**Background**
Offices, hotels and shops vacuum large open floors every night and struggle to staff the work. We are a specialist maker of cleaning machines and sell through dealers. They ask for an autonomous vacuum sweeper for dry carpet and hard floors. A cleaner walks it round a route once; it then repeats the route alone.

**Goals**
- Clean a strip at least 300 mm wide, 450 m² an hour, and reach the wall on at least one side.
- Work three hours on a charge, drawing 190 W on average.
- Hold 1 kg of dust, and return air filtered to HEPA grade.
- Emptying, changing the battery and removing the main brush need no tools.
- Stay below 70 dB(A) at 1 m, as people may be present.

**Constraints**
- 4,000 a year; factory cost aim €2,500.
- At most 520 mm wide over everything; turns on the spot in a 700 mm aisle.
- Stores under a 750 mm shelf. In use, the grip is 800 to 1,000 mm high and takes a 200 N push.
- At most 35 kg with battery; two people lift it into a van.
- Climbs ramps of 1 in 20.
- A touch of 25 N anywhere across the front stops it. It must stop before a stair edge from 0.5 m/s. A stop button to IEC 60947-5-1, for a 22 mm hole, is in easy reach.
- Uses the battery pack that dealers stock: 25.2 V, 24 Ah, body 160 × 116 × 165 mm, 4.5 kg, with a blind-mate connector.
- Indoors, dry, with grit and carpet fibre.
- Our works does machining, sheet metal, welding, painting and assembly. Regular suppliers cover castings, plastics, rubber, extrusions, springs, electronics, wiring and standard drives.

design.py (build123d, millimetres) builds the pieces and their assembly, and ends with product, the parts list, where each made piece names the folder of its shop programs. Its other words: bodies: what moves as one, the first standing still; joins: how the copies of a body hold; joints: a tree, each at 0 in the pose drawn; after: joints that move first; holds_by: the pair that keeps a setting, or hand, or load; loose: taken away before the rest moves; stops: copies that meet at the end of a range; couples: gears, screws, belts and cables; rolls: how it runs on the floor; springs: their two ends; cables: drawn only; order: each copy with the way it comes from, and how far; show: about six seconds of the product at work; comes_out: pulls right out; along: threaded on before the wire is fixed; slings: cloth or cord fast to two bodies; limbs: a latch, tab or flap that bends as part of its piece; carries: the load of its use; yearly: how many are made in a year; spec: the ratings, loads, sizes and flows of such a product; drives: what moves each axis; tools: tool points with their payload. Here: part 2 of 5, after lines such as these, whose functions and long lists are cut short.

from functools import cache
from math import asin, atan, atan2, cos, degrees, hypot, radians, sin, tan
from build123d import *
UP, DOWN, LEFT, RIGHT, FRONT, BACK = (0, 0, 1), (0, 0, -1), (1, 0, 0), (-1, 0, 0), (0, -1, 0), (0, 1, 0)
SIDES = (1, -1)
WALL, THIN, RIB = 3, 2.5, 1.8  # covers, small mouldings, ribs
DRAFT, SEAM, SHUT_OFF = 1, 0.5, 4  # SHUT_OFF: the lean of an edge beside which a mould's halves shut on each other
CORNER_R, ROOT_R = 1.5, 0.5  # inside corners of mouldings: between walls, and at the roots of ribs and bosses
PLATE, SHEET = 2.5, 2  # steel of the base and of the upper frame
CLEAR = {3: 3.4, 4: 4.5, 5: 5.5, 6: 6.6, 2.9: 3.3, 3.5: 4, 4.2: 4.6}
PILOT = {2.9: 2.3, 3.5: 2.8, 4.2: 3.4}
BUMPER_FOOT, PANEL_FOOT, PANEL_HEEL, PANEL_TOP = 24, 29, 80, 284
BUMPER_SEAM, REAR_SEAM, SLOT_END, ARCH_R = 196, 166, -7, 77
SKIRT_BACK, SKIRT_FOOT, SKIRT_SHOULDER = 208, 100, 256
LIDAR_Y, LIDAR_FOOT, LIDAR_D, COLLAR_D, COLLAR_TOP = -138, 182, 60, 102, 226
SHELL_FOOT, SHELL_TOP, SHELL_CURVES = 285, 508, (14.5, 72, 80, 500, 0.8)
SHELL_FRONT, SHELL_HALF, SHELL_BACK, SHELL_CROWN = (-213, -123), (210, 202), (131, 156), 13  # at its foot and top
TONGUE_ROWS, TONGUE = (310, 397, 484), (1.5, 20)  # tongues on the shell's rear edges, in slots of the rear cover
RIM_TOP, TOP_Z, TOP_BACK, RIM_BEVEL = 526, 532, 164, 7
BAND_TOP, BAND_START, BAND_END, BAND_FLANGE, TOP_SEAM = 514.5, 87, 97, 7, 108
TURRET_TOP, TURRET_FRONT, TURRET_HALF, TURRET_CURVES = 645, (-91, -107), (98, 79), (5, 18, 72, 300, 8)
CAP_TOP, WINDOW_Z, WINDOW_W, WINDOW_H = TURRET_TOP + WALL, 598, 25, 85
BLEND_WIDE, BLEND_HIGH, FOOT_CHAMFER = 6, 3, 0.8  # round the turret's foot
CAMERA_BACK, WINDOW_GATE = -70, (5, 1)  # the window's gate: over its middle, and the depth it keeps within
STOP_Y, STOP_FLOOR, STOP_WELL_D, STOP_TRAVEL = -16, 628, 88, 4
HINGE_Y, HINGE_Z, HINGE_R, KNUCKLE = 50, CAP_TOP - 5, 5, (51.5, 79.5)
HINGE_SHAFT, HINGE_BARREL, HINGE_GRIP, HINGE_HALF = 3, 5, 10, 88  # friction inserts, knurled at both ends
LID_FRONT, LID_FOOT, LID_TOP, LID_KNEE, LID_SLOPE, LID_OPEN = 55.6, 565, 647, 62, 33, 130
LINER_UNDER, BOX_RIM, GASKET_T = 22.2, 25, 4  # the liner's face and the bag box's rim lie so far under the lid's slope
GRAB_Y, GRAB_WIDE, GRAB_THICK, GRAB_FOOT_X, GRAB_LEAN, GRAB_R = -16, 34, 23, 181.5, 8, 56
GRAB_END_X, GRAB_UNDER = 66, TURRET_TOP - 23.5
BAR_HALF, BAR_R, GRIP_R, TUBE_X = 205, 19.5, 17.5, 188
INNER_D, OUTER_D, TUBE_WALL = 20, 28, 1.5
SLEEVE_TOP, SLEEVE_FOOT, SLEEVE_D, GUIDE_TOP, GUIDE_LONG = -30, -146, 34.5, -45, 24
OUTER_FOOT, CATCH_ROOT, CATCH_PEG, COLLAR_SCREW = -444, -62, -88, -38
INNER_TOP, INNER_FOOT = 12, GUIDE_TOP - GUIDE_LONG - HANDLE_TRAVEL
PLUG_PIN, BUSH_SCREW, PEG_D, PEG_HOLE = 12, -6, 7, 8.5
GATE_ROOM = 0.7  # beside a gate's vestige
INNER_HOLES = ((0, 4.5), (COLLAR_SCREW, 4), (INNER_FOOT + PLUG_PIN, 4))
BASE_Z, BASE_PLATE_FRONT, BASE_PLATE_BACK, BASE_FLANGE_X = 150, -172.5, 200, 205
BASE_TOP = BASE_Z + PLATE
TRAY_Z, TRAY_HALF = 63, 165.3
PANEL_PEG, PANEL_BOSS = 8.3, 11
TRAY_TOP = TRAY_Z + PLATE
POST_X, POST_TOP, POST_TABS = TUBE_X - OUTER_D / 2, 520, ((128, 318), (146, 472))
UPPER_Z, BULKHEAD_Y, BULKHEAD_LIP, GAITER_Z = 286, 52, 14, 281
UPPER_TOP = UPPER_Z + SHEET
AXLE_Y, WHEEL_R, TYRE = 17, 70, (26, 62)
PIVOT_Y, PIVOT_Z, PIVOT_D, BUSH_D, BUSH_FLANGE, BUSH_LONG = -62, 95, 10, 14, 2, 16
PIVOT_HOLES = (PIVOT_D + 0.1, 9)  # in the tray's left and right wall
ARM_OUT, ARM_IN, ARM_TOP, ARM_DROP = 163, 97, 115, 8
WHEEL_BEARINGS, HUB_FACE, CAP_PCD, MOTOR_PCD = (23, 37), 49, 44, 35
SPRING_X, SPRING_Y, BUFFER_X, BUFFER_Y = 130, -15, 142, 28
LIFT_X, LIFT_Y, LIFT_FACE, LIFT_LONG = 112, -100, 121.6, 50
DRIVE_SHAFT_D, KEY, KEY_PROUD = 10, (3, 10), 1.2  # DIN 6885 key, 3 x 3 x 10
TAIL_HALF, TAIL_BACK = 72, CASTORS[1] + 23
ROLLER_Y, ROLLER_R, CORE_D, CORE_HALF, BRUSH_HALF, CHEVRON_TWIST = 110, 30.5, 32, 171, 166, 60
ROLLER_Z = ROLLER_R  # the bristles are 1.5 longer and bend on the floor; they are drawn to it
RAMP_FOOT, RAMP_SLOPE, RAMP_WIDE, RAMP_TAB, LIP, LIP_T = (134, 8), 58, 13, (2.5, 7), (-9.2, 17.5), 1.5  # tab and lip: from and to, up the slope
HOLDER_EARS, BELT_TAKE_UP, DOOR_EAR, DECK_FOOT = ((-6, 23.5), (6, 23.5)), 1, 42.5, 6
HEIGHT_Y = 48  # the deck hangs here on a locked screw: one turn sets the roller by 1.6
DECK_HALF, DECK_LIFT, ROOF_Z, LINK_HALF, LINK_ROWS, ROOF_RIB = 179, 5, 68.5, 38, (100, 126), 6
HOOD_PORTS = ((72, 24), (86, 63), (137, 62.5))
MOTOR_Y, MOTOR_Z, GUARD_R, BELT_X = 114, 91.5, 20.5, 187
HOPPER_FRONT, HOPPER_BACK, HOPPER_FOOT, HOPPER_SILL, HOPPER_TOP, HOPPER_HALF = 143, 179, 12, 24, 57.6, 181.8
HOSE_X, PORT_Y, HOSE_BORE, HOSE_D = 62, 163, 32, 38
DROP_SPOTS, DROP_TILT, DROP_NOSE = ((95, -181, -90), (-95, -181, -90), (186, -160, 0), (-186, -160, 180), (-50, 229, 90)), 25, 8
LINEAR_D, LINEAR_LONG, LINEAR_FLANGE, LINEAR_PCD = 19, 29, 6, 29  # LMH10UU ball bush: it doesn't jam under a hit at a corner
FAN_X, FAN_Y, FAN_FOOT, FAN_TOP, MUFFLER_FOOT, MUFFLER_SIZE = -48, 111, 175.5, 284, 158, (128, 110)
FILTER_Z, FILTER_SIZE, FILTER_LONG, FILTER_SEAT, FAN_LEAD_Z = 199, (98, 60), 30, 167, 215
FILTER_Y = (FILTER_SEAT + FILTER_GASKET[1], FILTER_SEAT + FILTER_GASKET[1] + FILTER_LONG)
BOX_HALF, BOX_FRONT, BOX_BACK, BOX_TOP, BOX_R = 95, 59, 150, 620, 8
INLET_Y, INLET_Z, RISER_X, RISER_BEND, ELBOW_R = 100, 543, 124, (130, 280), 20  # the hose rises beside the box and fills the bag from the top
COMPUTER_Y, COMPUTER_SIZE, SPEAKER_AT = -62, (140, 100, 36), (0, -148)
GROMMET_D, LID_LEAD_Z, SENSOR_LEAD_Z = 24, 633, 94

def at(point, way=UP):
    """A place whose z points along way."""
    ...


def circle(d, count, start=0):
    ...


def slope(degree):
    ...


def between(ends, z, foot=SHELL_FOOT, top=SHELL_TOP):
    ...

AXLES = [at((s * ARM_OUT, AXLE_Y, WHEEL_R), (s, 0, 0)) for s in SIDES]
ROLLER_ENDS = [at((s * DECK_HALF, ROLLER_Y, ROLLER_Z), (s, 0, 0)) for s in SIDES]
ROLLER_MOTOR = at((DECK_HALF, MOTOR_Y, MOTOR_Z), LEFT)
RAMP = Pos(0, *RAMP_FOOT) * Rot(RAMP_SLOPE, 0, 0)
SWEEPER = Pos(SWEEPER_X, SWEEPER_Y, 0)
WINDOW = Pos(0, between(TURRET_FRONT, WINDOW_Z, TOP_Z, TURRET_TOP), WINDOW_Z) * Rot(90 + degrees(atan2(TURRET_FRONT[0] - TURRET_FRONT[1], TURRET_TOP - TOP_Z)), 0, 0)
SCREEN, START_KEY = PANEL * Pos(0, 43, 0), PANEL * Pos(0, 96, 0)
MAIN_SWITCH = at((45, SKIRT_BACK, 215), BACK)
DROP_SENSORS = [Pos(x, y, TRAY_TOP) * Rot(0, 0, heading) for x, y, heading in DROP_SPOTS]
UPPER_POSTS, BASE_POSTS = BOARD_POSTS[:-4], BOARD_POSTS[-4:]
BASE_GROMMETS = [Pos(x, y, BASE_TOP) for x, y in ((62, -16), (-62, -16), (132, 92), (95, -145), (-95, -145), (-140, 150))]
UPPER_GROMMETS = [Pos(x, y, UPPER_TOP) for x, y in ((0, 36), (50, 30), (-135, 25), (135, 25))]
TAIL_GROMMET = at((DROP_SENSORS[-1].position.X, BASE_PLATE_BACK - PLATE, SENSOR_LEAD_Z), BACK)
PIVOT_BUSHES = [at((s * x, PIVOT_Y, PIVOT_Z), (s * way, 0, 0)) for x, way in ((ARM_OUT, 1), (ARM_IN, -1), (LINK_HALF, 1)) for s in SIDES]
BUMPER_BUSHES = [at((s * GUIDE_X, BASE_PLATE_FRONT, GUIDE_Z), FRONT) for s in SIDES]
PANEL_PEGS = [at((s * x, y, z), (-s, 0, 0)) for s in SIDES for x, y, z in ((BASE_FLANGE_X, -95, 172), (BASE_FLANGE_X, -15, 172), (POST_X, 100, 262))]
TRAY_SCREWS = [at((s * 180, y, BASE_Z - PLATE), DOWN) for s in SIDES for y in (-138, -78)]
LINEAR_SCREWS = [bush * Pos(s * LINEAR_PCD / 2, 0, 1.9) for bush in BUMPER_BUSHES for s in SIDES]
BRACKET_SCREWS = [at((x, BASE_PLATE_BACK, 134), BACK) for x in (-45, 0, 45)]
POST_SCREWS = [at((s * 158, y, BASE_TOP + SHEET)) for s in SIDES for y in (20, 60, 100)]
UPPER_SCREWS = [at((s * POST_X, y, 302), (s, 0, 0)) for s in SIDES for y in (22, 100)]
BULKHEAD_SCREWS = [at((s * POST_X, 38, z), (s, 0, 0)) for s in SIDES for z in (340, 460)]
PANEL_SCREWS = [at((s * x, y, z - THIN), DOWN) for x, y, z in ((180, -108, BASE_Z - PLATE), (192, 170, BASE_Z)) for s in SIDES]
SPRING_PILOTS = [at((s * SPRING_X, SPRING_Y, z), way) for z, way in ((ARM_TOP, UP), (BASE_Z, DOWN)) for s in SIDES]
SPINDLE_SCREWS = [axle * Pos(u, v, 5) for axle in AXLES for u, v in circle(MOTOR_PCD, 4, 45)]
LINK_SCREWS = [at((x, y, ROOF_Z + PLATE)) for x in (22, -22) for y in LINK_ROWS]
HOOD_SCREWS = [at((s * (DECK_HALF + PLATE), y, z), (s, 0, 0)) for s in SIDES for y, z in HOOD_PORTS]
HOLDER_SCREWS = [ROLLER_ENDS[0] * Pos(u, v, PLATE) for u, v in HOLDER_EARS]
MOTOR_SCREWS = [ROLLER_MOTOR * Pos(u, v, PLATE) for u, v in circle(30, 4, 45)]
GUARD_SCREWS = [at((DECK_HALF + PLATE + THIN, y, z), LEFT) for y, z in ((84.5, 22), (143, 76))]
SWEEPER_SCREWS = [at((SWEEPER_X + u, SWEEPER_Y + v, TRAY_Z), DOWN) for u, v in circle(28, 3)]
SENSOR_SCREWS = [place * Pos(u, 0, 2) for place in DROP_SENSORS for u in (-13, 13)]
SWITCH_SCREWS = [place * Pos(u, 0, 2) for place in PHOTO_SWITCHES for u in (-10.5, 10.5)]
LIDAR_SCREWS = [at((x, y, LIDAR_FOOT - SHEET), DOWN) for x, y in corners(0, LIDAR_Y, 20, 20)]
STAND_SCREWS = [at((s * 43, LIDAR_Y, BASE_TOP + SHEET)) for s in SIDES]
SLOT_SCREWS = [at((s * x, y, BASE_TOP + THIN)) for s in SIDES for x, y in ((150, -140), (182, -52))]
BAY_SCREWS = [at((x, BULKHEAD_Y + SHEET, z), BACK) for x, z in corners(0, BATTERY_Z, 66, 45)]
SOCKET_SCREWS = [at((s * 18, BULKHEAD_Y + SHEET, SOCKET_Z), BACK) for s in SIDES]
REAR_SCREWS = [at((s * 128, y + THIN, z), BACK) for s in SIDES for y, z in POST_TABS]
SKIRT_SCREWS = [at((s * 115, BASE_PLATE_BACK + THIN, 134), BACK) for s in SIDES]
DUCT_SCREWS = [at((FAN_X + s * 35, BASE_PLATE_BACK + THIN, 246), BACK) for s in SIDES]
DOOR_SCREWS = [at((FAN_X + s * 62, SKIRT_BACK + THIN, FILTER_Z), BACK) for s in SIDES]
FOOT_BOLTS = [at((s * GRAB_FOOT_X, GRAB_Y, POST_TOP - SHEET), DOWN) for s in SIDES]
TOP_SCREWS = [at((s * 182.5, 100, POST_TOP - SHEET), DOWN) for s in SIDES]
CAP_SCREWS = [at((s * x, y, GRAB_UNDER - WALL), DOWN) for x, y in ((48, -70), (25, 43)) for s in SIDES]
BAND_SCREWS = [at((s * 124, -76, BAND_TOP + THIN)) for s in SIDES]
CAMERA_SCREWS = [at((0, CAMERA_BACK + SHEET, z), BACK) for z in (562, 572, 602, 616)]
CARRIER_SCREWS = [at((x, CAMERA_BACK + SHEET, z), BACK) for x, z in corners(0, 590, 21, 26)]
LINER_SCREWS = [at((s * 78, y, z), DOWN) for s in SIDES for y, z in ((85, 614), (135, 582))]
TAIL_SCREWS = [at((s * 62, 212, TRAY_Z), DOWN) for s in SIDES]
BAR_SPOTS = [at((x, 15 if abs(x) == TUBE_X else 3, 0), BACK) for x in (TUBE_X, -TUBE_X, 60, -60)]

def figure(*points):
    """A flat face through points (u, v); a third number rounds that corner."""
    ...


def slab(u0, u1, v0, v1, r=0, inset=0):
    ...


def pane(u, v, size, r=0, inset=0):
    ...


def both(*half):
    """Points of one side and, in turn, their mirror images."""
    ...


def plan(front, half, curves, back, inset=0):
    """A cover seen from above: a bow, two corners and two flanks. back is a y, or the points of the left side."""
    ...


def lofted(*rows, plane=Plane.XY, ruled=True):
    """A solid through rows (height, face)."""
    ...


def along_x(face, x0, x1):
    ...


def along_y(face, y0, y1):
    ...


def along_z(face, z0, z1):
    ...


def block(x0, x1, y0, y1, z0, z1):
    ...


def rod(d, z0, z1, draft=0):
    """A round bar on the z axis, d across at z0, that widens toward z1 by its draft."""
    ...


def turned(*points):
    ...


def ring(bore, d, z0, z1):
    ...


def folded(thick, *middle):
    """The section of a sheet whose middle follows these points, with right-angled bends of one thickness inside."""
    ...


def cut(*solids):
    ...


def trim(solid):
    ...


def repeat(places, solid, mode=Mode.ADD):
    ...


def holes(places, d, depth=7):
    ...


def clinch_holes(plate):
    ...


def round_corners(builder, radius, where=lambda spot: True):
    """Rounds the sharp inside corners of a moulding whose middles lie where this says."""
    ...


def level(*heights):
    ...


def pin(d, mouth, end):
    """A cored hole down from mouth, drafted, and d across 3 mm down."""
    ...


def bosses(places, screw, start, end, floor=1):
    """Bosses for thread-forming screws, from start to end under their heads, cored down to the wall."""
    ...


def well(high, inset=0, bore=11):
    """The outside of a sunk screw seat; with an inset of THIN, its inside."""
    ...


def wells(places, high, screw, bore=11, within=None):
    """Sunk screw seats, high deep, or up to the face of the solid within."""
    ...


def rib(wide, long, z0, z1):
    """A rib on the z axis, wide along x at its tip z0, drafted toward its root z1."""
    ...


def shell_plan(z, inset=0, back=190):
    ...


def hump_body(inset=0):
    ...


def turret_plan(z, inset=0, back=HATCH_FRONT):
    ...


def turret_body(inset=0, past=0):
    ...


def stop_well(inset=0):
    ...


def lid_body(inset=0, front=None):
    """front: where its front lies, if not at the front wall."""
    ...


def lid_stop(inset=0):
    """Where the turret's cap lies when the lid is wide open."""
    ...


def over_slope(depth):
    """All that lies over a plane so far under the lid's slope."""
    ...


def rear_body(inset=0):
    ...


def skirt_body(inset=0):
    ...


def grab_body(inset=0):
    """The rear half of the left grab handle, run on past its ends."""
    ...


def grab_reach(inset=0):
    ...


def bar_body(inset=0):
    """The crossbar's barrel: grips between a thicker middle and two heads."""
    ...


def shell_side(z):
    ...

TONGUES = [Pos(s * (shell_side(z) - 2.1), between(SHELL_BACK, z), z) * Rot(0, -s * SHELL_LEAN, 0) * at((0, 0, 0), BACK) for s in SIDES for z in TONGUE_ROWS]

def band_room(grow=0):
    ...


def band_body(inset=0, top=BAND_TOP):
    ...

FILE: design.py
def make_left_light_band():
    ear = BAND_SCREWS[0].position
    with BuildPart() as band:
        add(band_body(-0.3) - band_body(THIN, BAND_TOP - THIN) - along_z(shell_plan(BAND_TOP, BAND_FLANGE), BAND_TOP - 4, BAND_TOP + 1))
        trim(band_room(-0.3))
        add(along_z(slab(ear.X - 6, ear.X + 6, ear.Y - 32, ear.Y + 6, 5), BAND_TOP - THIN, BAND_TOP) & band_body(4, BAND_TOP + 1))
        repeat(BAND_SCREWS[:1], rod(7.2, -THIN - 9, -THIN - 1, DRAFT))
        holes(BAND_SCREWS[:1], PILOT[3.5], 15)
    return band.part


def make_right_light_band():
    with BuildPart() as band:
        add(mirror(make_left_light_band(), Plane.YZ, mode=Mode.PRIVATE))
    return band.part


def make_turret():
    with BuildPart() as turret:
        add(turret_body() - turret_body(WALL, 2))
        cut(hump_body(-SEAM), block(-120, 120, HINGE_Y - HINGE_R - SEAM, 60, HINGE_Z - HINGE_R - SEAM, 660))
        cut(block(-120, 120, GRAB_Y - GRAB_WIDE / 2 - SEAM, GRAB_Y + GRAB_WIDE / 2 + SEAM, GRAB_UNDER - SEAM, 660))
        foot = turret.faces().sort_by(Axis.Z)[0].edges()  # its outer edge and ends clear the top cover's round corners
        chamfer([edge for edge in foot if edge.distance_to(turret_body(WALL, 2)) > 1 or edge.length < 2 * WALL], FOOT_CHAMFER)
        cut(along_y(pane(0, WINDOW_Z, (WINDOW_W + 3, WINDOW_H + 3), WINDOW_W / 2 + 1.5), -120, -80) & (WINDOW * block(-30, 30, -60, 60, -1.2, 20)))
        cut(along_y(pane(0, WINDOW_Z, (WINDOW_W - 10, WINDOW_H - 10), WINDOW_W / 2 - 5), -120, -80))
        for place in CARRIER_SCREWS:
            reach = place.position.Y - between(TURRET_FRONT, place.position.Z, TOP_Z, TURRET_TOP)
            bosses([place], 4.2, SHEET, reach - 1.5, 1.5)
    return turret.part


def make_window_bezel():
    with BuildPart() as bezel:
        with BuildSketch():
            SlotOverall(WINDOW_H, WINDOW_W, rotation=90)
            SlotOverall(WINDOW_H - 5, WINDOW_W - 5, rotation=90, mode=Mode.SUBTRACT)
        extrude(amount=2)
        chamfer(bezel.faces().sort_by(Axis.Z)[-1].edges(), 0.5)
        cut(Pos(WINDOW_W / 2 - 2.5, WINDOW_GATE[0]) * rib(2 * GATE_ROOM, 6, WINDOW_GATE[1], -1))  # a pocket in its back for the window's gate
    return bezel.part


LENSES = ((33, 5), (20, 9), (-9, 10), (-30, 8))  # height over the window's middle, diameter


def make_camera_window():
    with BuildPart() as window:
        with BuildSketch():
            SlotOverall(WINDOW_H - 5.3, WINDOW_W - 5.3, rotation=90)
            for height, d in LENSES:
                with Locations((0, height)):
                    Circle(d / 2, mode=Mode.SUBTRACT)
        extrude(amount=1.5)
    return window.part


def hinge_bore():
    """The cap grips a friction insert's shaft, and its cheek guides the barrel."""
    return rod(HINGE_SHAFT - 0.03, KNUCKLE[0] - HINGE_GRIP, KNUCKLE[1]) + rod(HINGE_BARREL + 0.2, KNUCKLE[1], HINGE_HALF + 8)


def make_turret_cap():
    edge = turret_plan(TURRET_TOP, 0, HINGE_Y)
    with BuildPart() as cap:
        add(lofted((TURRET_TOP, edge), (TURRET_TOP + 1, turret_plan(TURRET_TOP, 0.02, HINGE_Y)), (CAP_TOP, turret_plan(TURRET_TOP, 2.5, HINGE_Y))))
        add(along_x(figure((HINGE_Y - HINGE_R + 0.15, HINGE_Z - HINGE_R), (HINGE_Y + HINGE_R, HINGE_Z - HINGE_R, HINGE_R),
                           (HINGE_Y + HINGE_R, CAP_TOP, HINGE_R), (HINGE_Y - HINGE_R, CAP_TOP)), -HINGE_HALF, HINGE_HALF))
        cut(Pos(0, HINGE_Y - 2.1) * rib(76, 8, TURRET_TOP, HINGE_Z - 8))
        for s in SIDES:
            cut(Pos(s * sum(KNUCKLE) / 2, HINGE_Y) * rib(KNUCKLE[1] - KNUCKLE[0] + 2 * SEAM, 20, CAP_TOP + 1, HINGE_Z - 8))
            cut(at((0, HINGE_Y, HINGE_Z), (s, 0, 0)) * hinge_bore())
        add(stop_well(THIN))
        cut(stop_well(), Pos(0, STOP_Y, 0) * rod(22.3, STOP_FLOOR - 5, STOP_FLOOR + 1))  # IEC 60947-5-1 hole
        round_corners(cap, CORNER_R, lambda spot: level(STOP_FLOOR, TURRET_TOP)(spot) and spot.Y < HINGE_Y - 2 * HINGE_R)
        # A lip inside the turret's front, and four screw bosses
        add((along_z(turret_plan(TURRET_TOP, 3.7), TURRET_TOP - 3, TURRET_TOP + 0.5) - along_z(turret_plan(TURRET_TOP, 5.5, 60), 630, 650))
            & block(-100, 100, -120, GRAB_Y - GRAB_WIDE / 2 - 2, 630, 650))
        for place in CAP_SCREWS:
            bosses([place], 4.2, WALL, TURRET_TOP + 1 - place.position.Z)
        round_corners(cap, ROOT_R, lambda spot: level(TURRET_TOP)(spot) and (spot.Y < STOP_Y or abs(spot.X) < KNUCKLE[0]))
    return cap.part


def make_bag_lid():
    knuckle_r = LID_TOP - HINGE_Z
    with BuildPart() as lid:
        add(lid_body() - lid_stop())
        for s in SIDES:
            add(along_x(figure((HINGE_Y - knuckle_r, HINGE_Z - knuckle_r, knuckle_r), (LID_KNEE, HINGE_Z - knuckle_r),
                               (LID_KNEE, LID_TOP), (HINGE_Y - knuckle_r, LID_TOP, knuckle_r)), s * KNUCKLE[0], s * KNUCKLE[1]))
        cut(lid_body(THIN) - lid_stop(2))
        round_corners(lid, 2 * ROOT_R, lambda spot: spot.Y > LID_FRONT + THIN)
        repeat([Pos(s * sum(KNUCKLE) / 2, LID_FRONT - 1.2) for s in SIDES], rib(KNUCKLE[1] - KNUCKLE[0] - 4, 2.2, LID_TOP - THIN, HINGE_Z - 5), Mode.SUBTRACT)
        cut(at((0, HINGE_Y, HINGE_Z), LEFT) * rod(HINGE_BARREL - 0.04, -95, 95))
        # The front wall ends at the liner, so that the open lid leaves the box's mouth free; the lead passes a notch
        cut(along_y(figure(*both((BOX_HALF + 2, LID_FOOT - 1), (BOX_HALF + 1.2, LID_LEAD_Z - 6), (4.5, LID_LEAD_Z - 6), (4, LID_LEAD_Z + 4, 3))), HINGE_Y, LID_FRONT + 4))
        cut(along_z(pane(0, SCREEN.position.Y, (104, 58), 2), 590, 650), Pos(0, START_KEY.position.Y, 0) * rod(8, 580, 610))
        for place in LINER_SCREWS:
            roof = LID_TOP - (place.position.Y - LID_KNEE) * slope(LID_SLOPE) - place.position.Z
            add((place * rod(7, -THIN, -roof, DRAFT / 2)) & lid_body(1))
            cut(place * pin(PILOT[3.5], -THIN, 4.2 - roof))
        round_corners(lid, ROOT_R, lambda spot: spot.Y > LID_KNEE and abs(spot.X) < KNUCKLE[1])
    return lid.part


def box_plan(inset=0):
    return slab(-BOX_HALF, BOX_HALF, BOX_FRONT, BOX_BACK, BOX_R, inset)


def make_lid_liner():
    with BuildPart() as liner:
        add((along_z(box_plan(-1.5), TOP_Z, LID_TOP) & over_slope(LINER_UNDER)) - over_slope(LINER_UNDER - THIN))
        wells(LINER_SCREWS, 20, 3.5, 9, over_slope(LINER_UNDER - 1))
    return liner.part


GRAB_NUTS = [at((GRAB_FOOT_X, 0, TOP_Z + WALL)), at((GRAB_END_X, 0, GRAB_UNDER + WALL))]
GRAB_PEGS = [at((x, 0, z), FRONT) for x, z in ((174.5, 582), (110, GRAB_UNDER + GRAB_THICK / 2))]


def grab_half(pegs):
    with BuildPart() as half:
        add(grab_body() & grab_reach())
        cut(grab_body(WALL) & grab_reach(WALL))
        # Each M6 nut lies on three of its flats between ribs, under a roof; pegs locate the halves for welding
        inside = [nut * at((u, 0, 3), BACK) * rib(RIB, 7, 0, 20) for nut in GRAB_NUTS for u in (-6, 2.5)]
        inside += [nut * at((1.5, 0, 6.5), BACK) * rib(17.2, RIB, 0, 20) for nut in GRAB_NUTS]
        inside += [peg * rod(6.5, 0, -20, DRAFT / 2) for peg in GRAB_PEGS]
        add([feature & grab_body(1) for feature in inside])
        repeat(GRAB_NUTS, along_z(figure(*circle(11.8, 6, 30)), 0, 5.6), Mode.SUBTRACT)
        repeat(GRAB_NUTS, rod(CLEAR[6], -WALL - 1, 9), Mode.SUBTRACT)
        if pegs:
            repeat(GRAB_PEGS, rod(3, 0, 3))
        else:
            repeat(GRAB_PEGS, pin(3.1, 0, -13), Mode.SUBTRACT)
    return half.part


def make_grab_peg_half():
    return grab_half(True)


def make_grab_socket_half():
    with BuildPart() as half:
        add(mirror(grab_half(False), Plane.XZ, mode=Mode.PRIVATE))
    return half.part


def make_rear_cover():
    half = [shell_side(z) + 0.9 for z in (SHELL_FOOT, SHELL_TOP)]
    with BuildPart() as cover:
        add(rear_body() - rear_body(WALL))
        trim(along_y(figure(*both((half[0], SHELL_FOOT), (half[1], SHELL_TOP))), 110, 200))
        wells(REAR_SCREWS, 60, 4, within=rear_body(1))
        round_corners(cover, ROOT_R)
        cut(*[along_y(pane(x, z, (56, 4)), 150, 200) for x in (-70, 0, 70) for z in range(420, 470, 10)])
        repeat(TONGUES, along_z(pane(0, 0, TONGUE, 0, -0.25), -2, 6), Mode.SUBTRACT)
    return cover.part


def make_rear_skirt():
    with BuildPart() as skirt:
        add(skirt_body() - skirt_body(WALL))
        trim(block(SEAM - REAR_SEAM, REAR_SEAM - SEAM, 160, 220, SKIRT_FOOT, PANEL_TOP))
        wells(SKIRT_SCREWS + DUCT_SCREWS, SKIRT_BACK - BASE_PLATE_BACK - THIN - 1, 4.2)
        cut(along_y(pane(FAN_X, FILTER_Z, FILTER_SIZE, 2, -1.5), 200, 220), MAIN_SWITCH * block(-9.46, 9.46, -6.31, 6.31, -5, 1))
        repeat(DOOR_SCREWS, rod(7.2, -THIN - 11, -THIN - 1, DRAFT))
        round_corners(skirt, ROOT_R, lambda spot: abs(spot.X) < REAR_SEAM - 25 and not level(DUCT_SCREWS[0].position.Z)(spot))
        holes(DOOR_SCREWS, PILOT[3.5], 15)
    return skirt.part


def tail_body(inset=0):
    top = SKIRT_FOOT - SEAM
    rows = ((TRAY_Z - inset, 0), (top - 6 - 0.4 * inset, 1.6), (top - inset, 7 - 0.6 * inset))
    return lofted(*[(z, slab(-TAIL_HALF - 4, TAIL_HALF + 4, 170, TAIL_BACK + 4, 10, inset + lean)) for z, lean in rows])


def make_tail_cover():
    front = BASE_PLATE_BACK + SEAM
    with BuildPart() as cover:  # over the rear castor's bracket, its drop sensor and the lead
        add(tail_body() - tail_body(THIN))
        trim(along_x(figure((front, TRAY_Z), (270, TRAY_Z), (270, SKIRT_FOOT), (front + 0.8, SKIRT_FOOT)), -90, 90))
        round_corners(cover, CORNER_R)
        bosses(TAIL_SCREWS, 2.9, PLATE, SKIRT_FOOT - TRAY_Z - 2, 12)
        round_corners(cover, ROOT_R, level(SKIRT_FOOT - SEAM - THIN))
    return cover.part


def make_filter_door():
    with BuildPart() as door:
        with BuildSketch():
            RectangleRounded(FILTER_SIZE[0] + 42, FILTER_SIZE[1] + 14, 8)
            with GridLocations(46, 8, 2, 6):
                SlotOverall(40, 4.5, mode=Mode.SUBTRACT)
            with GridLocations(124, 1, 2, 1):
                Circle(CLEAR[3.5] / 2, mode=Mode.SUBTRACT)
        extrude(amount=THIN)
        repeat([Pos(0, s * 26.5) * Rot(0, 0, 90) for s in SIDES], rib(RIB, 88, FILTER_Y[1] - SKIRT_BACK, 0.5))
        round_corners(door, ROOT_R)
    return door.part


def make_tube_gaiter():
    with BuildPart() as gaiter:
        add(along_z(figure((-46, -26, 2), (20, -26, 2), (20, 20, 22), (-46, 20, 2)), -1.5, 1.5))
        Hole(OUTER_D / 2 - 0.6)
    return gaiter.part


# ---- Push handle

def bar_half():
    """The rear half of the crossbar, without its screw seats."""
    necks = [Pos(s * TUBE_X, 0, 0) for s in SIDES]
    with BuildPart() as half:
        add(bar_body())
        repeat(necks, rod(INNER_D + 2 * WALL, SLEEVE_TOP + GATE_ROOM, -8))
        cut(bar_body(WALL), at((0, 0, 0), LEFT) * rod(18.3, -BAR_HALF - 1, BAR_HALF + 1))
        repeat(necks, rod(INNER_D + 0.1, SLEEVE_TOP - 1, 0), Mode.SUBTRACT)
        trim(block(-220, 220, 0, 30, -40, 40))
    return half.part


def make_crossbar_rear():
    with BuildPart() as bar:
        add(bar_half())
        wells(BAR_SPOTS[2:], 20, 4.2, 9, bar_body(1))
        add([(spot * rod(13, INNER_D / 2 - spot.position.Y, 8, DRAFT)) & bar_body(1) for spot in BAR_SPOTS[:2]])
        repeat(BAR_SPOTS[:2], well(10, THIN, 9), Mode.SUBTRACT)
        round_corners(bar, ROOT_R, lambda spot: spot.Z > -GRIP_R / 2)
        holes(BAR_SPOTS[:2], CLEAR[4.2])
    return bar.part


def make_crossbar_front():
    with BuildPart() as bar:
        add(mirror(bar_half(), Plane.XZ, mode=Mode.PRIVATE))
        for spot in BAR_SPOTS:
            start = spot.position.Y + INNER_D / 2 if abs(spot.position.X) == TUBE_X else THIN
            add((spot * rod(8, -start, -40, DRAFT / 2)) & bar_body(1))
            cut(spot * pin(PILOT[4.2], -start, -spot.position.Y - (18.3 if start > THIN else 17)))
    return bar.part


def make_end_button():
    trap = TUBE_X + INNER_D / 2 + 0.2 - BAR_HALF
    with BuildPart() as button:
        add(turned((0, 6), (8.8, 6, 2.5), (9, -WALL - 0.1), (12, -WALL - 0.1), (12.1, trap), (9.8, trap), (9.7, -WALL - 2), (7, -WALL - 2), (6.8, 4, 0.8), (0, 4)))
    return button.part


def sleeve_bore():
    return turned((0, SLEEVE_FOOT), (OUTER_D / 2 + 1.6, SLEEVE_FOOT), (OUTER_D / 2 + 0.95, CATCH_PEG - 7), (OUTER_D / 2 + 0.7, CATCH_PEG + 7), (OUTER_D / 2 + 0.3, GUIDE_TOP),
                  (INNER_D / 2 + 0.21, GUIDE_TOP), (INNER_D / 2 + 0.05, SLEEVE_TOP), (0, SLEEVE_TOP))


def make_sleeve():
    r = SLEEVE_D / 2
    with BuildPart() as sleeve:
        add(turned((0, SLEEVE_TOP), (INNER_D / 2 + WALL, SLEEVE_TOP), (INNER_D / 2 + WALL + 0.2, GUIDE_TOP + WALL), (r - 0.3, GUIDE_TOP + WALL, 1.5), (r + 0.8, SLEEVE_FOOT), (0, SLEEVE_FOOT)))
        cut(sleeve_bore())
        add(block(r - 1.5, r + 0.75, -6, 6, CATCH_ROOT, CATCH_ROOT + 9))
        cut(at((0, 0, CATCH_PEG), LEFT) * rod(9, 10, 25), at((0, 0, COLLAR_SCREW), BACK) * rod(4, -20, 20))
    return sleeve.part


def peg_core():
    return at((0, 0, CATCH_PEG), LEFT) * rod(PEG_D - 2.4, OUTER_D / 2 - 2, SLEEVE_D / 2 + 6, -DRAFT)


def make_catch():
    """A leaf with a peg that enters the guide tube; its flared foot is pulled outward. Its z is the tube's."""
    root, foot = SLEEVE_D / 2 + 0.75, CATCH_PEG - 10
    with BuildPart() as catch:
        add(along_y(figure((root, CATCH_ROOT + 9), (root + 1.6, CATCH_ROOT + 9), (root + 1.6, CATCH_ROOT), (root + 9.6, foot), (root + 8, foot), (root, CATCH_ROOT)), -15, 15))
        add(along_y(figure((root + 8.6, foot + 1.8), (root + 8.6, foot), (root + 1.2, foot + 0.1), (root + 1.2, foot + 1.6)), -15, 15))
        trim(along_x(figure(*both((12.5, foot, 2), (6, CATCH_ROOT + 9, 2))), 0, 40))
        inside = along_y(figure((0, CATCH_ROOT), (root + 0.8, CATCH_ROOT), (root + 8.8, foot), (0, foot)), -15, 15)
        add((at((0, 0, CATCH_PEG), LEFT) * rod(PEG_D, OUTER_D / 2 - 1.3, root + 9, DRAFT)) & inside)
        cut(peg_core())
    return catch.part


def make_inner_tube():
    with BuildPart() as tube:
        add(ring(INNER_D - 2 * TUBE_WALL, INNER_D, INNER_FOOT, INNER_TOP))
        for z, d in INNER_HOLES:
            holes([at((0, 0, z), BACK)], d, 15)
    return tube.part


def make_guide_tube():
    with BuildPart() as tube:
        add(ring(OUTER_D - 2 * TUBE_WALL, OUTER_D, OUTER_FOOT, GUIDE_TOP - 2))
        cut(at((0, 0, CATCH_PEG), LEFT) * rod(PEG_HOLE, 8, 20), at((0, 0, GUIDE_TOP + BUSH_SCREW), LEFT) * rod(3, 8, 20))
    return tube.part


def make_guide_bush():
    bore, seat = INNER_D / 2 + 0.12, OUTER_D / 2 - TUBE_WALL + 0.04
    with BuildPart() as bush:
        add(turned((bore, 0), (OUTER_D / 2 - 2, 0), (OUTER_D / 2, -1.4), (OUTER_D / 2, -2), (seat, -2), (seat, -9), (seat - 0.35, -GUIDE_LONG),
                   (bore + 0.2, -GUIDE_LONG), (bore, -8)))
        cut(at((0, 0, BUSH_SCREW), LEFT) * rod(3.2, OUTER_D / 2 - 3, 20))  # seat of the set screw, locked with adhesive, that pins it in the tube
        cut(block(GATE_ROOM - OUTER_D / 2, -OUTER_D, -OUTER_D / 2, OUTER_D / 2, -3, 0))  # a flat on the collar sinks the gate below the sleeve's way
    return bush.part


PLUG_D, PLUG_SPIGOT, PLUG_LONG, PLUG_GROOVE = 24.6, (17, 22), 38, (20.8, -33, 3.4)  # the O-ring's groove: diameter, place, width
# With the handle up, a sprung pin in each plug passes through the catch's hole of the guide tube; both are pressed in to lower it
LOCK, LOCK_D, LOCK_LONG = at((11, 0, CATCH_PEG - GUIDE_TOP + GUIDE_LONG - 0.5), LEFT), 10, 20
LOCK_PIN, LOCK_STROKE = 6, 5


def make_foot_plug():
    with BuildPart() as plug:
        add([rod(PLUG_D, -PLUG_LONG, 0), rod(PLUG_SPIGOT[0] - 0.1, 0, PLUG_SPIGOT[1])])
        chamfer([plug.edges().filter_by(GeomType.CIRCLE).sort_by(Axis.Z)[k] for k in (0, -1)], 0.5)
        cut(ring(PLUG_GROOVE[0], 30, PLUG_GROOVE[1], PLUG_GROOVE[1] + PLUG_GROOVE[2]))
        holes([at((0, 0, PLUG_PIN), BACK)], 4, 15)
        holes([LOCK], LOCK_D, PLUG_D + 1)
    return plug.part


# ---- Frame, all

def make_base_plate():
    middle = BASE_Z + PLATE / 2
    side, front, back = BASE_FLANGE_X - PLATE / 2, BASE_PLATE_FRONT + PLATE / 2, BASE_PLATE_BACK - PLATE / 2
    with BuildPart() as plate:
        add(along_z(figure(*both((135, front + 8), (172, front + 8, 4), (192, -146, 4), (192, -112), (198, -112), (198, 0), (POST_X - SHEET - SEAM, 0, 3),
                                 (POST_X - SHEET - SEAM, 160, 3), (201, 160, 4), (201, 180, 4), (163, 180, 4), (150, back - 8, 4), (135, back - 8))), BASE_Z, BASE_TOP))
        add(along_y(folded(PLATE, (-side, 184), (-side, middle), (side, middle), (side, 184)), -112, 0))
        add(along_x(folded(PLATE, (front, 110), (front, middle), (back, middle), (back, 122)), -135, 135))
        clinch_holes("Base plate")
        holes(BRACKET_SCREWS, CLEAR[5])
        holes(SPRING_PILOTS[2:] + [at((s * BUFFER_X, BUFFER_Y, BASE_Z)) for s in SIDES], 6)
        holes([at((s * LIFT_X, LIFT_Y, BASE_Z)) for s in SIDES], 8.4)
        holes(SWITCH_SCREWS, 3)
        holes([p for p in PANEL_PEGS if p.position.Y < 0], PANEL_PEG + 0.3, 4)
        holes(BASE_POSTS, 4.2)
        holes(BUMPER_BUSHES, LINEAR_D + 0.2, 4)
        holes(LINEAR_SCREWS, CLEAR[4])
        holes(BASE_GROMMETS, GROMMET_D)
        cut(along_z(pane(HOSE_X, 154, (52, 64), 26), BASE_Z - 1, BASE_TOP + 1), along_z(pane(FAN_X, FAN_Y, (72, 80), 12), BASE_Z - 1, BASE_TOP + 1))
    return plate.part


def make_nose_tray():
    wall, low, high = TRAY_HALF + PLATE / 2, TRAY_Z + PLATE / 2, BASE_Z - PLATE / 2
    with BuildPart() as tray:
        add(along_y(folded(PLATE, (-190, high), (-wall, high), (-wall, low), (wall, low), (wall, high), (190, high)), -148, -44))
        add(along_z(figure(*both((118, -198, 6), (158, -169, 6), (203, -169, 4), (203, -151, 2), (156, -151, 1.5), (156, -22, 4))), TRAY_Z, TRAY_TOP))
        holes(TRAY_SCREWS + PANEL_SCREWS[:2], CLEAR[5])
        holes(SLOT_SCREWS[1::2], 9, 8)
        for s, d in zip(SIDES, PIVOT_HOLES):
            holes([at((s * TRAY_HALF, PIVOT_Y, PIVOT_Z), LEFT)], d, 4)
        clinch_holes("Nose tray")
        holes(SWEEPER_SCREWS, CLEAR[3])
        holes([SWEEPER * Pos(0, 0, TRAY_Z)], 12.2)
        holes(SENSOR_SCREWS[:-2], 3)
        holes(DROP_SENSORS[:-1], DROP_NOSE + 0.4)
    return tray.part


def make_castor_bracket():
    web = BASE_PLATE_BACK - 1.5 * PLATE
    with BuildPart() as bracket:
        add(along_x(folded(PLATE, (web, 143), (web, TRAY_Z + PLATE / 2), (TAIL_BACK, TRAY_Z + PLATE / 2)), -TAIL_HALF, TAIL_HALF))
        fillet(bracket.edges().filter_by(Axis.Z).group_by(Axis.Y)[-1], 6)
        clinch_holes("Castor bracket")
        holes(TAIL_SCREWS, CLEAR[2.9])
        holes(SENSOR_SCREWS[-2:], 3)
        holes(DROP_SENSORS[-1:], DROP_NOSE + 0.4)
        holes([TAIL_GROMMET], GROMMET_D)
    return bracket.part


def make_left_post():
    web = POST_X - SHEET / 2
    foot, head = BASE_TOP + SHEET / 2, POST_TOP - SHEET / 2
    with BuildPart() as post:
        add(along_x(figure((2, 160), (162, 160, 4), (162, GAITER_Z, 4), (120, GAITER_Z, 4), (120, 512, 2), (-28, 512), (-28, 490, 10), (2, 440, 20)), POST_X - SHEET, POST_X))
        add(along_y(folded(SHEET, (147, foot), (web, foot), (web, 200)), 8, 112))
        add(along_y(folded(SHEET, (web, 500), (web, head), (189.5, head)), -28, 112))
        for y, z in POST_TABS:
            add(along_z(folded(SHEET, (web, 110), (web, y - SHEET / 2), (118, y - SHEET / 2)), z - 14, z + 14))
        holes(POST_SCREWS[:3] + UPPER_SCREWS[:2] + BULKHEAD_SCREWS[:2], CLEAR[5], 4)
        holes(FOOT_BOLTS[:1], CLEAR[6], 4)
        holes(PANEL_PEGS[2:3], PANEL_PEG + 0.3, 4)
        holes(TOP_SCREWS[:1], CLEAR[2.9], 4)
        clinch_holes("Left post")
        cut(along_x(slab(62, 100, 335, 480, 10), POST_X - 5, POST_X + 1), along_x(slab(28, 80, 185, 255, 10), POST_X - 5, POST_X + 1))
    return post.part


def make_right_post():
    with BuildPart() as post:
        add(mirror(make_left_post(), Plane.YZ, mode=Mode.PRIVATE))
    return post.part


def make_upper_deck():
    side, middle = POST_X - 1.5 * SHEET, UPPER_Z + SHEET / 2
    back = [(SHELL_HALF[0] - 5, -3, 2), (162, -3, 3), (162, 122, 4), (118, 122, 6), (118, 168, 6)]
    with BuildPart() as deck:
        add(along_z(plan(SHELL_FRONT[0], SHELL_HALF[0], SHELL_CURVES[:4] + (0,), back, 5), UPPER_Z, UPPER_TOP))
        add(along_y(folded(SHEET, (-side, 312), (-side, middle), (side, middle), (side, 312)), 8, 114))
        clinch_holes("Upper deck")
        holes(UPPER_POSTS, 4.2)
        holes(UPPER_GROMMETS, GROMMET_D)
        holes([at((FAN_X, FAN_Y, UPPER_Z))], 58)
        cut(along_z(pane(RISER_X, INLET_Y + 40, (HOSE_D + 4, HOSE_D + 84), HOSE_D / 2 + 2), UPPER_Z - 1, UPPER_TOP + 1))
        holes([at((SPEAKER_AT[0] + u, SPEAKER_AT[1] + v, UPPER_Z)) for u, v in [(0, 0), *circle(20, 6)]], 6.6)
    return deck.part

def make_bulkhead():
    side, middle = POST_X - 1.5 * SHEET, BULKHEAD_Y + SHEET / 2
    lip, low, high = BULKHEAD_Y + SHEET - BULKHEAD_LIP, 319, 485
    with BuildPart() as bulkhead:
        add(along_z(folded(SHEET, (-side, 27), (-side, middle), (side, middle), (side, 27)), 326, 478))
        # Lips along both long edges carry the overhanging battery to the posts
        add(along_x(folded(SHEET, (lip, low), (middle, low), (middle, high), (lip, high)), -163, 163))
        clinch_holes("Bulkhead")
        holes(BAY_SCREWS, CLEAR[4.2])
        holes(SOCKET_SCREWS, CLEAR[3])
        cut(*[along_y(pane(x, z, size, 10), 50, 56) for x, z, size in ((125, 400, (56, 110)), (-125, 400, (56, 110)), (0, 420, (96, 66)))])
    return bulkhead.part


def make_lidar_stand():
    low, high = BASE_TOP + SHEET / 2, LIDAR_FOOT - SHEET / 2
    with BuildPart() as stand:
        add(along_y(folded(SHEET, (-51, low), (-32, low), (-32, high), (32, high), (32, low), (51, low)), LIDAR_Y - 27, LIDAR_Y + 27))
        holes(STAND_SCREWS, CLEAR[4])
        holes(LIDAR_SCREWS, CLEAR[3])
    return stand.part


def make_camera_carrier():
    with BuildPart() as carrier:
        add(along_y(pane(0, 590, (56, 68), 5), CAMERA_BACK, CAMERA_BACK + SHEET))
        holes(CARRIER_SCREWS, CLEAR[4.2])
        holes(CAMERA_SCREWS, CLEAR[3])
        holes([at((0, CAMERA_BACK, 589), BACK)], 11)
    return carrier.part


# ---- Wheel drives

def make_left_arm():
    heel_y = -26
    heel_z = PIVOT_Z + (TRAY_TOP - PIVOT_Z + (heel_y - PIVOT_Y) * sin(radians(ARM_DROP))) / cos(radians(ARM_DROP))
    outer, inner, top, neck = ARM_OUT - PLATE / 2, ARM_IN + PLATE / 2, ARM_TOP - PLATE / 2, ARM_TOP - 3 * PLATE
    with BuildPart() as arm:
        add(along_y(folded(PLATE, (inner, 100), (inner, top), (outer, top), (outer, 100)), PIVOT_Y - 15, -14))
        add(along_y(folded(PLATE, (ARM_IN + 8, top), (outer, top), (outer, 100)), -20, AXLE_Y + 26))
        add(along_z(slab(LIFT_X - 7, LIFT_X + 7, LIFT_Y - 10, PIVOT_Y, 3), ARM_TOP - PLATE, ARM_TOP))
        add(along_x(figure((PIVOT_Y - 15, neck), (PIVOT_Y - 15, 80, 10), (-32, 76, 10), (AXLE_Y - 24, 44, 14), (AXLE_Y + 26, 44, 22), (AXLE_Y + 26, neck)), ARM_OUT - PLATE, ARM_OUT))
        add(along_x(figure((PIVOT_Y - 15, neck), (PIVOT_Y - 15, 80, 10), (heel_y, heel_z), (-14, 90, 6), (-14, neck)), ARM_IN, ARM_IN + PLATE))
        holes([PIVOT_BUSHES[0], PIVOT_BUSHES[2]], BUSH_D, 4)
        holes(AXLES[:1], 25.1, 4)
        holes(SPINDLE_SCREWS[:4], CLEAR[4], 9)
        holes(SPRING_PILOTS[:1], 6)
    return arm.part


def make_right_arm():
    with BuildPart() as arm:
        add(mirror(make_left_arm(), Plane.YZ, mode=Mode.PRIVATE))
    return arm.part


SPINDLE_D, SPINDLE_BORE, SPINDLE_END, CLIP_GROOVE = 15, DRIVE_SHAFT_D + 1, HUB_FACE - 0.5, (14.3, WHEEL_BEARINGS[1] + 9, 1.1)  # DIN 471 groove
SPINDLE_FLANGE, SPINDLE_PILOT, SPINDLE_SHOULDER = (45, 5), (25, 1), 20  # diameters and lengths; the pilot ends 0.3 short of the gearmotor's


def make_spindle():
    seat, shoulder, (flange_d, flange), (pilot_d, pilot) = SPINDLE_D / 2, SPINDLE_SHOULDER / 2, SPINDLE_FLANGE, SPINDLE_PILOT
    with BuildPart() as spindle:
        add(turned((SPINDLE_BORE / 2, -pilot), (pilot_d / 2, -pilot), (pilot_d / 2, 0), (flange_d / 2, 0), (flange_d / 2, flange), (shoulder, flange),
                   (shoulder, WHEEL_BEARINGS[0]), (seat, WHEEL_BEARINGS[0]), (seat, SPINDLE_END - 0.5), (seat - 0.5, SPINDLE_END), (SPINDLE_BORE / 2, SPINDLE_END)))
        cut(ring(CLIP_GROOVE[0], 20, CLIP_GROOVE[1], CLIP_GROOVE[1] + CLIP_GROOVE[2]))
        with PolarLocations(MOTOR_PCD / 2, 4, 45):
            Hole(CLEAR[4] / 2, 6)
    return spindle.part


RIM_R, RIM = 64, (TYRE[0] + 2, TYRE[1] - 2)
HUB_SEAT, HUB_FOOT, HUB_SHOULDERS = 31.92, WHEEL_BEARINGS[0] - 2, (WHEEL_BEARINGS[0] + 9, WHEEL_BEARINGS[1])  # seats for two 6002


def make_wheel_hub():
    seat, foot, shoulder = HUB_SEAT / 2, HUB_FOOT, HUB_SHOULDERS
    web = RIM[1] - WALL
    with BuildPart() as hub:
        add(turned((seat + 0.6, foot), (19.2, foot), (19.6, HUB_FACE - WALL), (33.6, HUB_FACE - WALL), (33.9, web - WALL), (54, web - WALL), (RIM_R - 3.6, web - 0.5, 1),
                   (RIM_R - 3, RIM[0]), (RIM_R, RIM[0]), (RIM_R - 0.6, RIM[1]), (58, RIM[1]), (52, web), (31, web), (30.6, HUB_FACE), (seat + 0.6, HUB_FACE),
                   (seat + 0.1, HUB_FACE - 1), (seat, shoulder[1] + 7), (seat, shoulder[1]), (14.1, shoulder[1]), (14, sum(shoulder) / 2), (14.1, shoulder[0]),
                   (seat, shoulder[0]), (seat, shoulder[0] - 7), (seat + 0.1, foot + 1)))
        seats = [Pos(u, v, HUB_FACE) for u, v in circle(CAP_PCD, 3, 90)]
        repeat(seats, rod(7, -13, -1, DRAFT))
        repeat([Rot(0, 0, turn) * Pos(0, 47.5) for turn in range(0, 360, 60)], rib(RIB, 28, 40, web - 0.2))
        repeat(seats, pin(PILOT[3.5], 0, -14), Mode.SUBTRACT)
    return hub.part


def make_tyre():
    middle, lip = sum(TYRE) / 2, RIM_R - 3
    with BuildPart() as tyre:
        add(turned((lip, TYRE[0]), (WHEEL_R - 1.2, TYRE[0], 2.5), (WHEEL_R, middle), (WHEEL_R - 1.2, TYRE[1], 2.5), (lip, TYRE[1]), (lip, RIM[1]),
                   (RIM_R - 0.6, RIM[1]), (RIM_R, RIM[0]), (lip, RIM[0])))
        for first, edge, inner in ((0, TYRE[0] - 1, middle - 5), (7.5, TYRE[1] + 1, middle + 5)):
            notch = lofted((inner, slab(WHEEL_R - 2.2, WHEEL_R + 2, -2, 2)), (edge, slab(WHEEL_R - 3.2, WHEEL_R + 2, -3, 3)))
            repeat([Rot(0, 0, first + turn) for turn in range(0, 360, 15)], notch, Mode.SUBTRACT)
    return tyre.part


CAP_D, CAP_BOSS_D, CAP_BOSS = 52, 22, HUB_FACE + 10.7
SHAFT_END, COVER_FLOOR = CAP_BOSS + 0.3, 1.8
COVER_R, COVER_EDGE, COVER_CROWN = 60.3, RIM[1] + 0.4, SHAFT_END + 4.2
KEYWAY_TO = DRIVE_SHAFT_D / 2 + KEY_PROUD + 0.2


def make_hub_cap():
    """It is keyed to the gearmotor's shaft and free along it, so that the gearbox takes torque alone."""
    with BuildPart() as cap:
        add([rod(CAP_D, HUB_FACE, HUB_FACE + WALL), rod(CAP_BOSS_D, HUB_FACE, CAP_BOSS)])
        holes([Pos(0, 0, CAP_BOSS)], DRIVE_SHAFT_D, 12)
        cut(block(0, KEYWAY_TO, -KEY[0] / 2, KEY[0] / 2, HUB_FACE, CAP_BOSS))
        holes([Pos(u, v, HUB_FACE) for u, v in circle(CAP_PCD, 3, 90)], CLEAR[3.5], WALL + 0.2)
    return cap.part


def make_wheel_cover():
    """A smooth dish with a raised ring. Its screw clamps it to the shaft's end alone, where it also keeps the key in; its edge stands clear of the hub."""
    hole, floor, crown, edge = CLEAR[4] / 2, SHAFT_END + COVER_FLOOR, COVER_CROWN, COVER_EDGE
    with BuildPart() as cover:
        add(turned((hole, SHAFT_END), (6.4, SHAFT_END), (6.6, crown - 2), (11, crown - 2, 20), (44, edge - 0.4, 20), (53, edge + 1.4, 4), (COVER_R - 2.1, edge + 0.6), (COVER_R - 2, edge),
                   (COVER_R, edge), (COVER_R - 0.1, edge + 2.3, 1), (53, edge + 3.4, 6), (44, edge + 1.6, 18), (11, crown, 22), (4.6, crown), (4.4, floor), (hole, floor)))
    return cover.part


def make_pivot_bush():
    bore, seat = PIVOT_D / 2 + 0.06, BUSH_D / 2 + 0.04
    with BuildPart() as bush:  # its flange is shut in by its neighbour on the shaft
        add(turned((bore + 0.4, BUSH_FLANGE), (9, BUSH_FLANGE), (9, 0), (seat, 0), (seat, -3), (seat - 0.35, BUSH_FLANGE - BUSH_LONG),
                   (bore + 0.09, BUSH_FLANGE - BUSH_LONG), (bore, BUSH_FLANGE - 8), (bore, BUSH_FLANGE - 0.4)))
    return bush.part


SHAFT_CLIP, SHAFT_HALF = TRAY_HALF + PLATE + 0.05, TRAY_HALF + PLATE + 4.2
SHAFT_TIP_D = PIVOT_HOLES[1] + 0.04  # its leading end is knurled, and pressed into the tray's right wall up to a shoulder
SPACER = (LINK_HALF + BUSH_FLANGE + 0.2, ARM_IN - BUSH_FLANGE - 0.2)


def make_pivot_shaft():
    with BuildPart() as shaft:
        add([rod(PIVOT_D, -TRAY_HALF, SHAFT_HALF), rod(SHAFT_TIP_D, -SHAFT_HALF, -TRAY_HALF)])
        chamfer([shaft.edges().filter_by(GeomType.CIRCLE).sort_by(Axis.Z)[k] for k in (0, -1)], 0.8)
        cut(*[ring(8, 12, s * SHAFT_CLIP, s * (SHAFT_CLIP + 1.05)) for s in SIDES])  # DIN 6799 grooves
    return shaft.part


SPACER_BORE, SPACER_D, SPACER_MOUTH = PIVOT_D + 0.1, 13.1, 9


def spacer_section():
    """A C that snaps onto the shaft once this is through its bushes."""
    with BuildSketch() as section:
        Circle(SPACER_D / 2)
        Circle(SPACER_BORE / 2, mode=Mode.SUBTRACT)
        add(figure(*both((SPACER_MOUTH / 2, 0), (SPACER_MOUTH / 2, -3), (SPACER_MOUTH / 2 + 2, -5), (SPACER_MOUTH / 2 + 2, -8))), mode=Mode.SUBTRACT)
    return section.face()


def make_spacer():
    with BuildPart() as spacer:
        add(along_z(spacer_section(), *SPACER))
    return spacer.part


# ---- Brush deck, all

def make_deck_link():
    cheek, web = LINK_HALF - PLATE / 2, ROOF_Z + PLATE / 2
    lift = radians(DECK_LIFT)
    nose = PIVOT_Y + (TRAY_TOP - PIVOT_Z - (ROOF_Z - PIVOT_Z) * cos(lift)) / sin(lift)  # it meets the tray when the deck is up
    with BuildPart() as link:
        add(along_y(folded(PLATE, (-cheek, 112), (-cheek, web), (cheek, web), (cheek, 112)), PIVOT_Y - 15, 136))
        cut(along_x(figure((PIVOT_Y + 14, 112), (60, 90, 40), (136, 84), (140, 84), (140, 113), (PIVOT_Y + 14, 113)), -50, 50))
        add(along_z(slab(-26, 26, nose, PIVOT_Y, 4), ROOF_Z, ROOF_Z + PLATE))
        holes(PIVOT_BUSHES[4:], BUSH_D, 4)
        holes(LINK_SCREWS, CLEAR[4.2])
        cut(along_z(pane(0, HEIGHT_Y - 1, (CLEAR[6], CLEAR[6] + 3), CLEAR[6] / 2), ROOF_Z - 1, ROOF_Z + PLATE + 1))
    return link.part


def hood_section():
    """Hood over the roller, roof over the hopper, the hopper's rail, two ribs for the link's screws and three open screw ports."""
    back, rail = HOPPER_BACK + 8, HOPPER_TOP - 0.1
    with BuildSketch() as section:
        add(figure((74.5, 14), (77, 14), (77, 46, 22), (95, ROOF_Z - WALL, 22), (back - THIN, ROOF_Z - WALL, 0.5), (back - THIN, rail, 0.5), (HOPPER_BACK + 0.8, rail),
                   (HOPPER_BACK + 0.8, rail - THIN), (back, rail - THIN, 2), (back, ROOF_Z, 2), (93.5, ROOF_Z, 25), (74.5, 47, 25)))
        add([slab(y - 3.7, y + 3.7, ROOF_Z - ROOF_RIB, ROOF_Z - 1.5, 0.5) for y in LINK_ROWS])
        for (y, z), mouth in zip(HOOD_PORTS, (180, 135, 270)):
            with Locations((y, z)):
                Circle(4)
                Circle(PILOT[4.2] / 2, mode=Mode.SUBTRACT)
                Rectangle(5, 1.7, rotation=mouth, align=(Align.MIN, Align.CENTER), mode=Mode.SUBTRACT)
    return section.face()


def make_hood():
    with BuildPart() as hood:
        add(along_x(hood_section(), -DECK_HALF, DECK_HALF))
        holes(LINK_SCREWS, PILOT[4.2], PLATE + ROOF_RIB + 2)
        holes([at((HOSE_X, PORT_Y, ROOF_Z))], HOSE_BORE, WALL + 1)
    return hood.part


# Along the roller, sizes count outward from the end plates' inner faces
BOSS_D, BOSS_END, BEARING_SEAT, BEARING_WIDE, BEARING_SHOULDER = 22, -17, 15.95, 5, 13.6  # seats for 688 bearings
CORE_END, SOCKET_FLOOR, DRIVE_PIN_Z, DRIVE_PIN = CORE_HALF - DECK_HALF, -33, -22, (3, 20)


def end_plate(side):
    tower = [(MOTOR_Y + 36, 72, 6), (MOTOR_Y + 36, 84, 6), (MOTOR_Y + 22, MOTOR_Z + 23, 14), (MOTOR_Y - 23, MOTOR_Z + 23, 14)]
    lug = [(ROLLER_Y + 14, 72, 3), (ROLLER_Y + 8, 81, 5), (ROLLER_Y - 8, 81, 5), (ROLLER_Y - 14, 72, 3)]
    x0, x1 = side * DECK_HALF, side * (DECK_HALF + PLATE)
    with BuildPart() as plate:
        add(along_x(figure((65, 14, 5), (84, DECK_FOOT, 10), (190, DECK_FOOT, 4), (190, 72, 4), *(tower if side > 0 else lug), (80, 72, 8), (65, 44, 10)), x0, x1))
        cut(along_x(slab(HOPPER_FRONT - SEAM, HOPPER_BACK + 5.5, HOPPER_FOOT - 0.2, ROOF_Z - WALL + 0.7, 1), x0, x1))
        holes([p for p in HOOD_SCREWS if p.position.X * side > 0], CLEAR[4.2])
        cut(RAMP * along_x(slab(*RAMP_TAB, -PLATE, 0, 0, -0.2), x0, x1))
        if side > 0:  # the motor slides in slots, to tension the belt
            for places, d in (([ROLLER_MOTOR], 20.2), (MOTOR_SCREWS, CLEAR[3])):
                repeat(places, along_z(pane(0, 0, (d, d + 2 * BELT_TAKE_UP), d / 2), -5, 5), Mode.SUBTRACT)
            holes(GUARD_SCREWS, 3)
            holes(HOLDER_SCREWS, CLEAR[2.9])
            holes(ROLLER_ENDS[:1], BOSS_D)
        else:  # the roller comes out through this arch
            holes(ROLLER_ENDS[1:], 2 * ROLLER_R + 0.4)
            clinch_holes("Plain end plate")
    return plate.part


def make_motor_end_plate():
    return end_plate(1)


def make_plain_end_plate():
    return end_plate(-1)


def make_bearing_holder():
    """Its boss reaches into the roller's cap, and carries the drive shaft in two bearings."""
    ears = [Pos(u, v) for u, v in HOLDER_EARS]
    with BuildPart() as holder:
        add(along_z(slab(-15, 15, -16, 28, 6), -WALL, 0))
        add([rod(BOSS_D, -WALL, BOSS_END, -DRAFT), rod(BOSS_D - 0.2, 0, 2)])
        repeat(ears, rod(6.4, -9, -1, DRAFT))
        cut(rod(BEARING_SEAT + 0.6, 0, 3, DRAFT), rod(BEARING_SEAT, 0, -BEARING_WIDE), rod(BEARING_SEAT, BOSS_END + BEARING_WIDE, BOSS_END))
        cut(*[rod(BEARING_SHOULDER, BOSS_END / 2, end, DRAFT) for end in (0, BOSS_END)])
        repeat(ears, pin(PILOT[2.9], 0, -10), Mode.SUBTRACT)
    return holder.part


def door_body(inset=0):
    top, foot = PLATE + 4 * (inset > 0), DECK_FOOT - ROLLER_Z
    lean = lambda z: inset + (PLATE - z) * slope(DRAFT)
    keep = lofted(*[(z, slab(-40, 40, foot + lean(z), 40)) for z in (1.2 * inset - WALL, top)])
    return rod(2 * (ROLLER_R - lean(top)), top, 1.2 * inset - WALL, -DRAFT) & keep
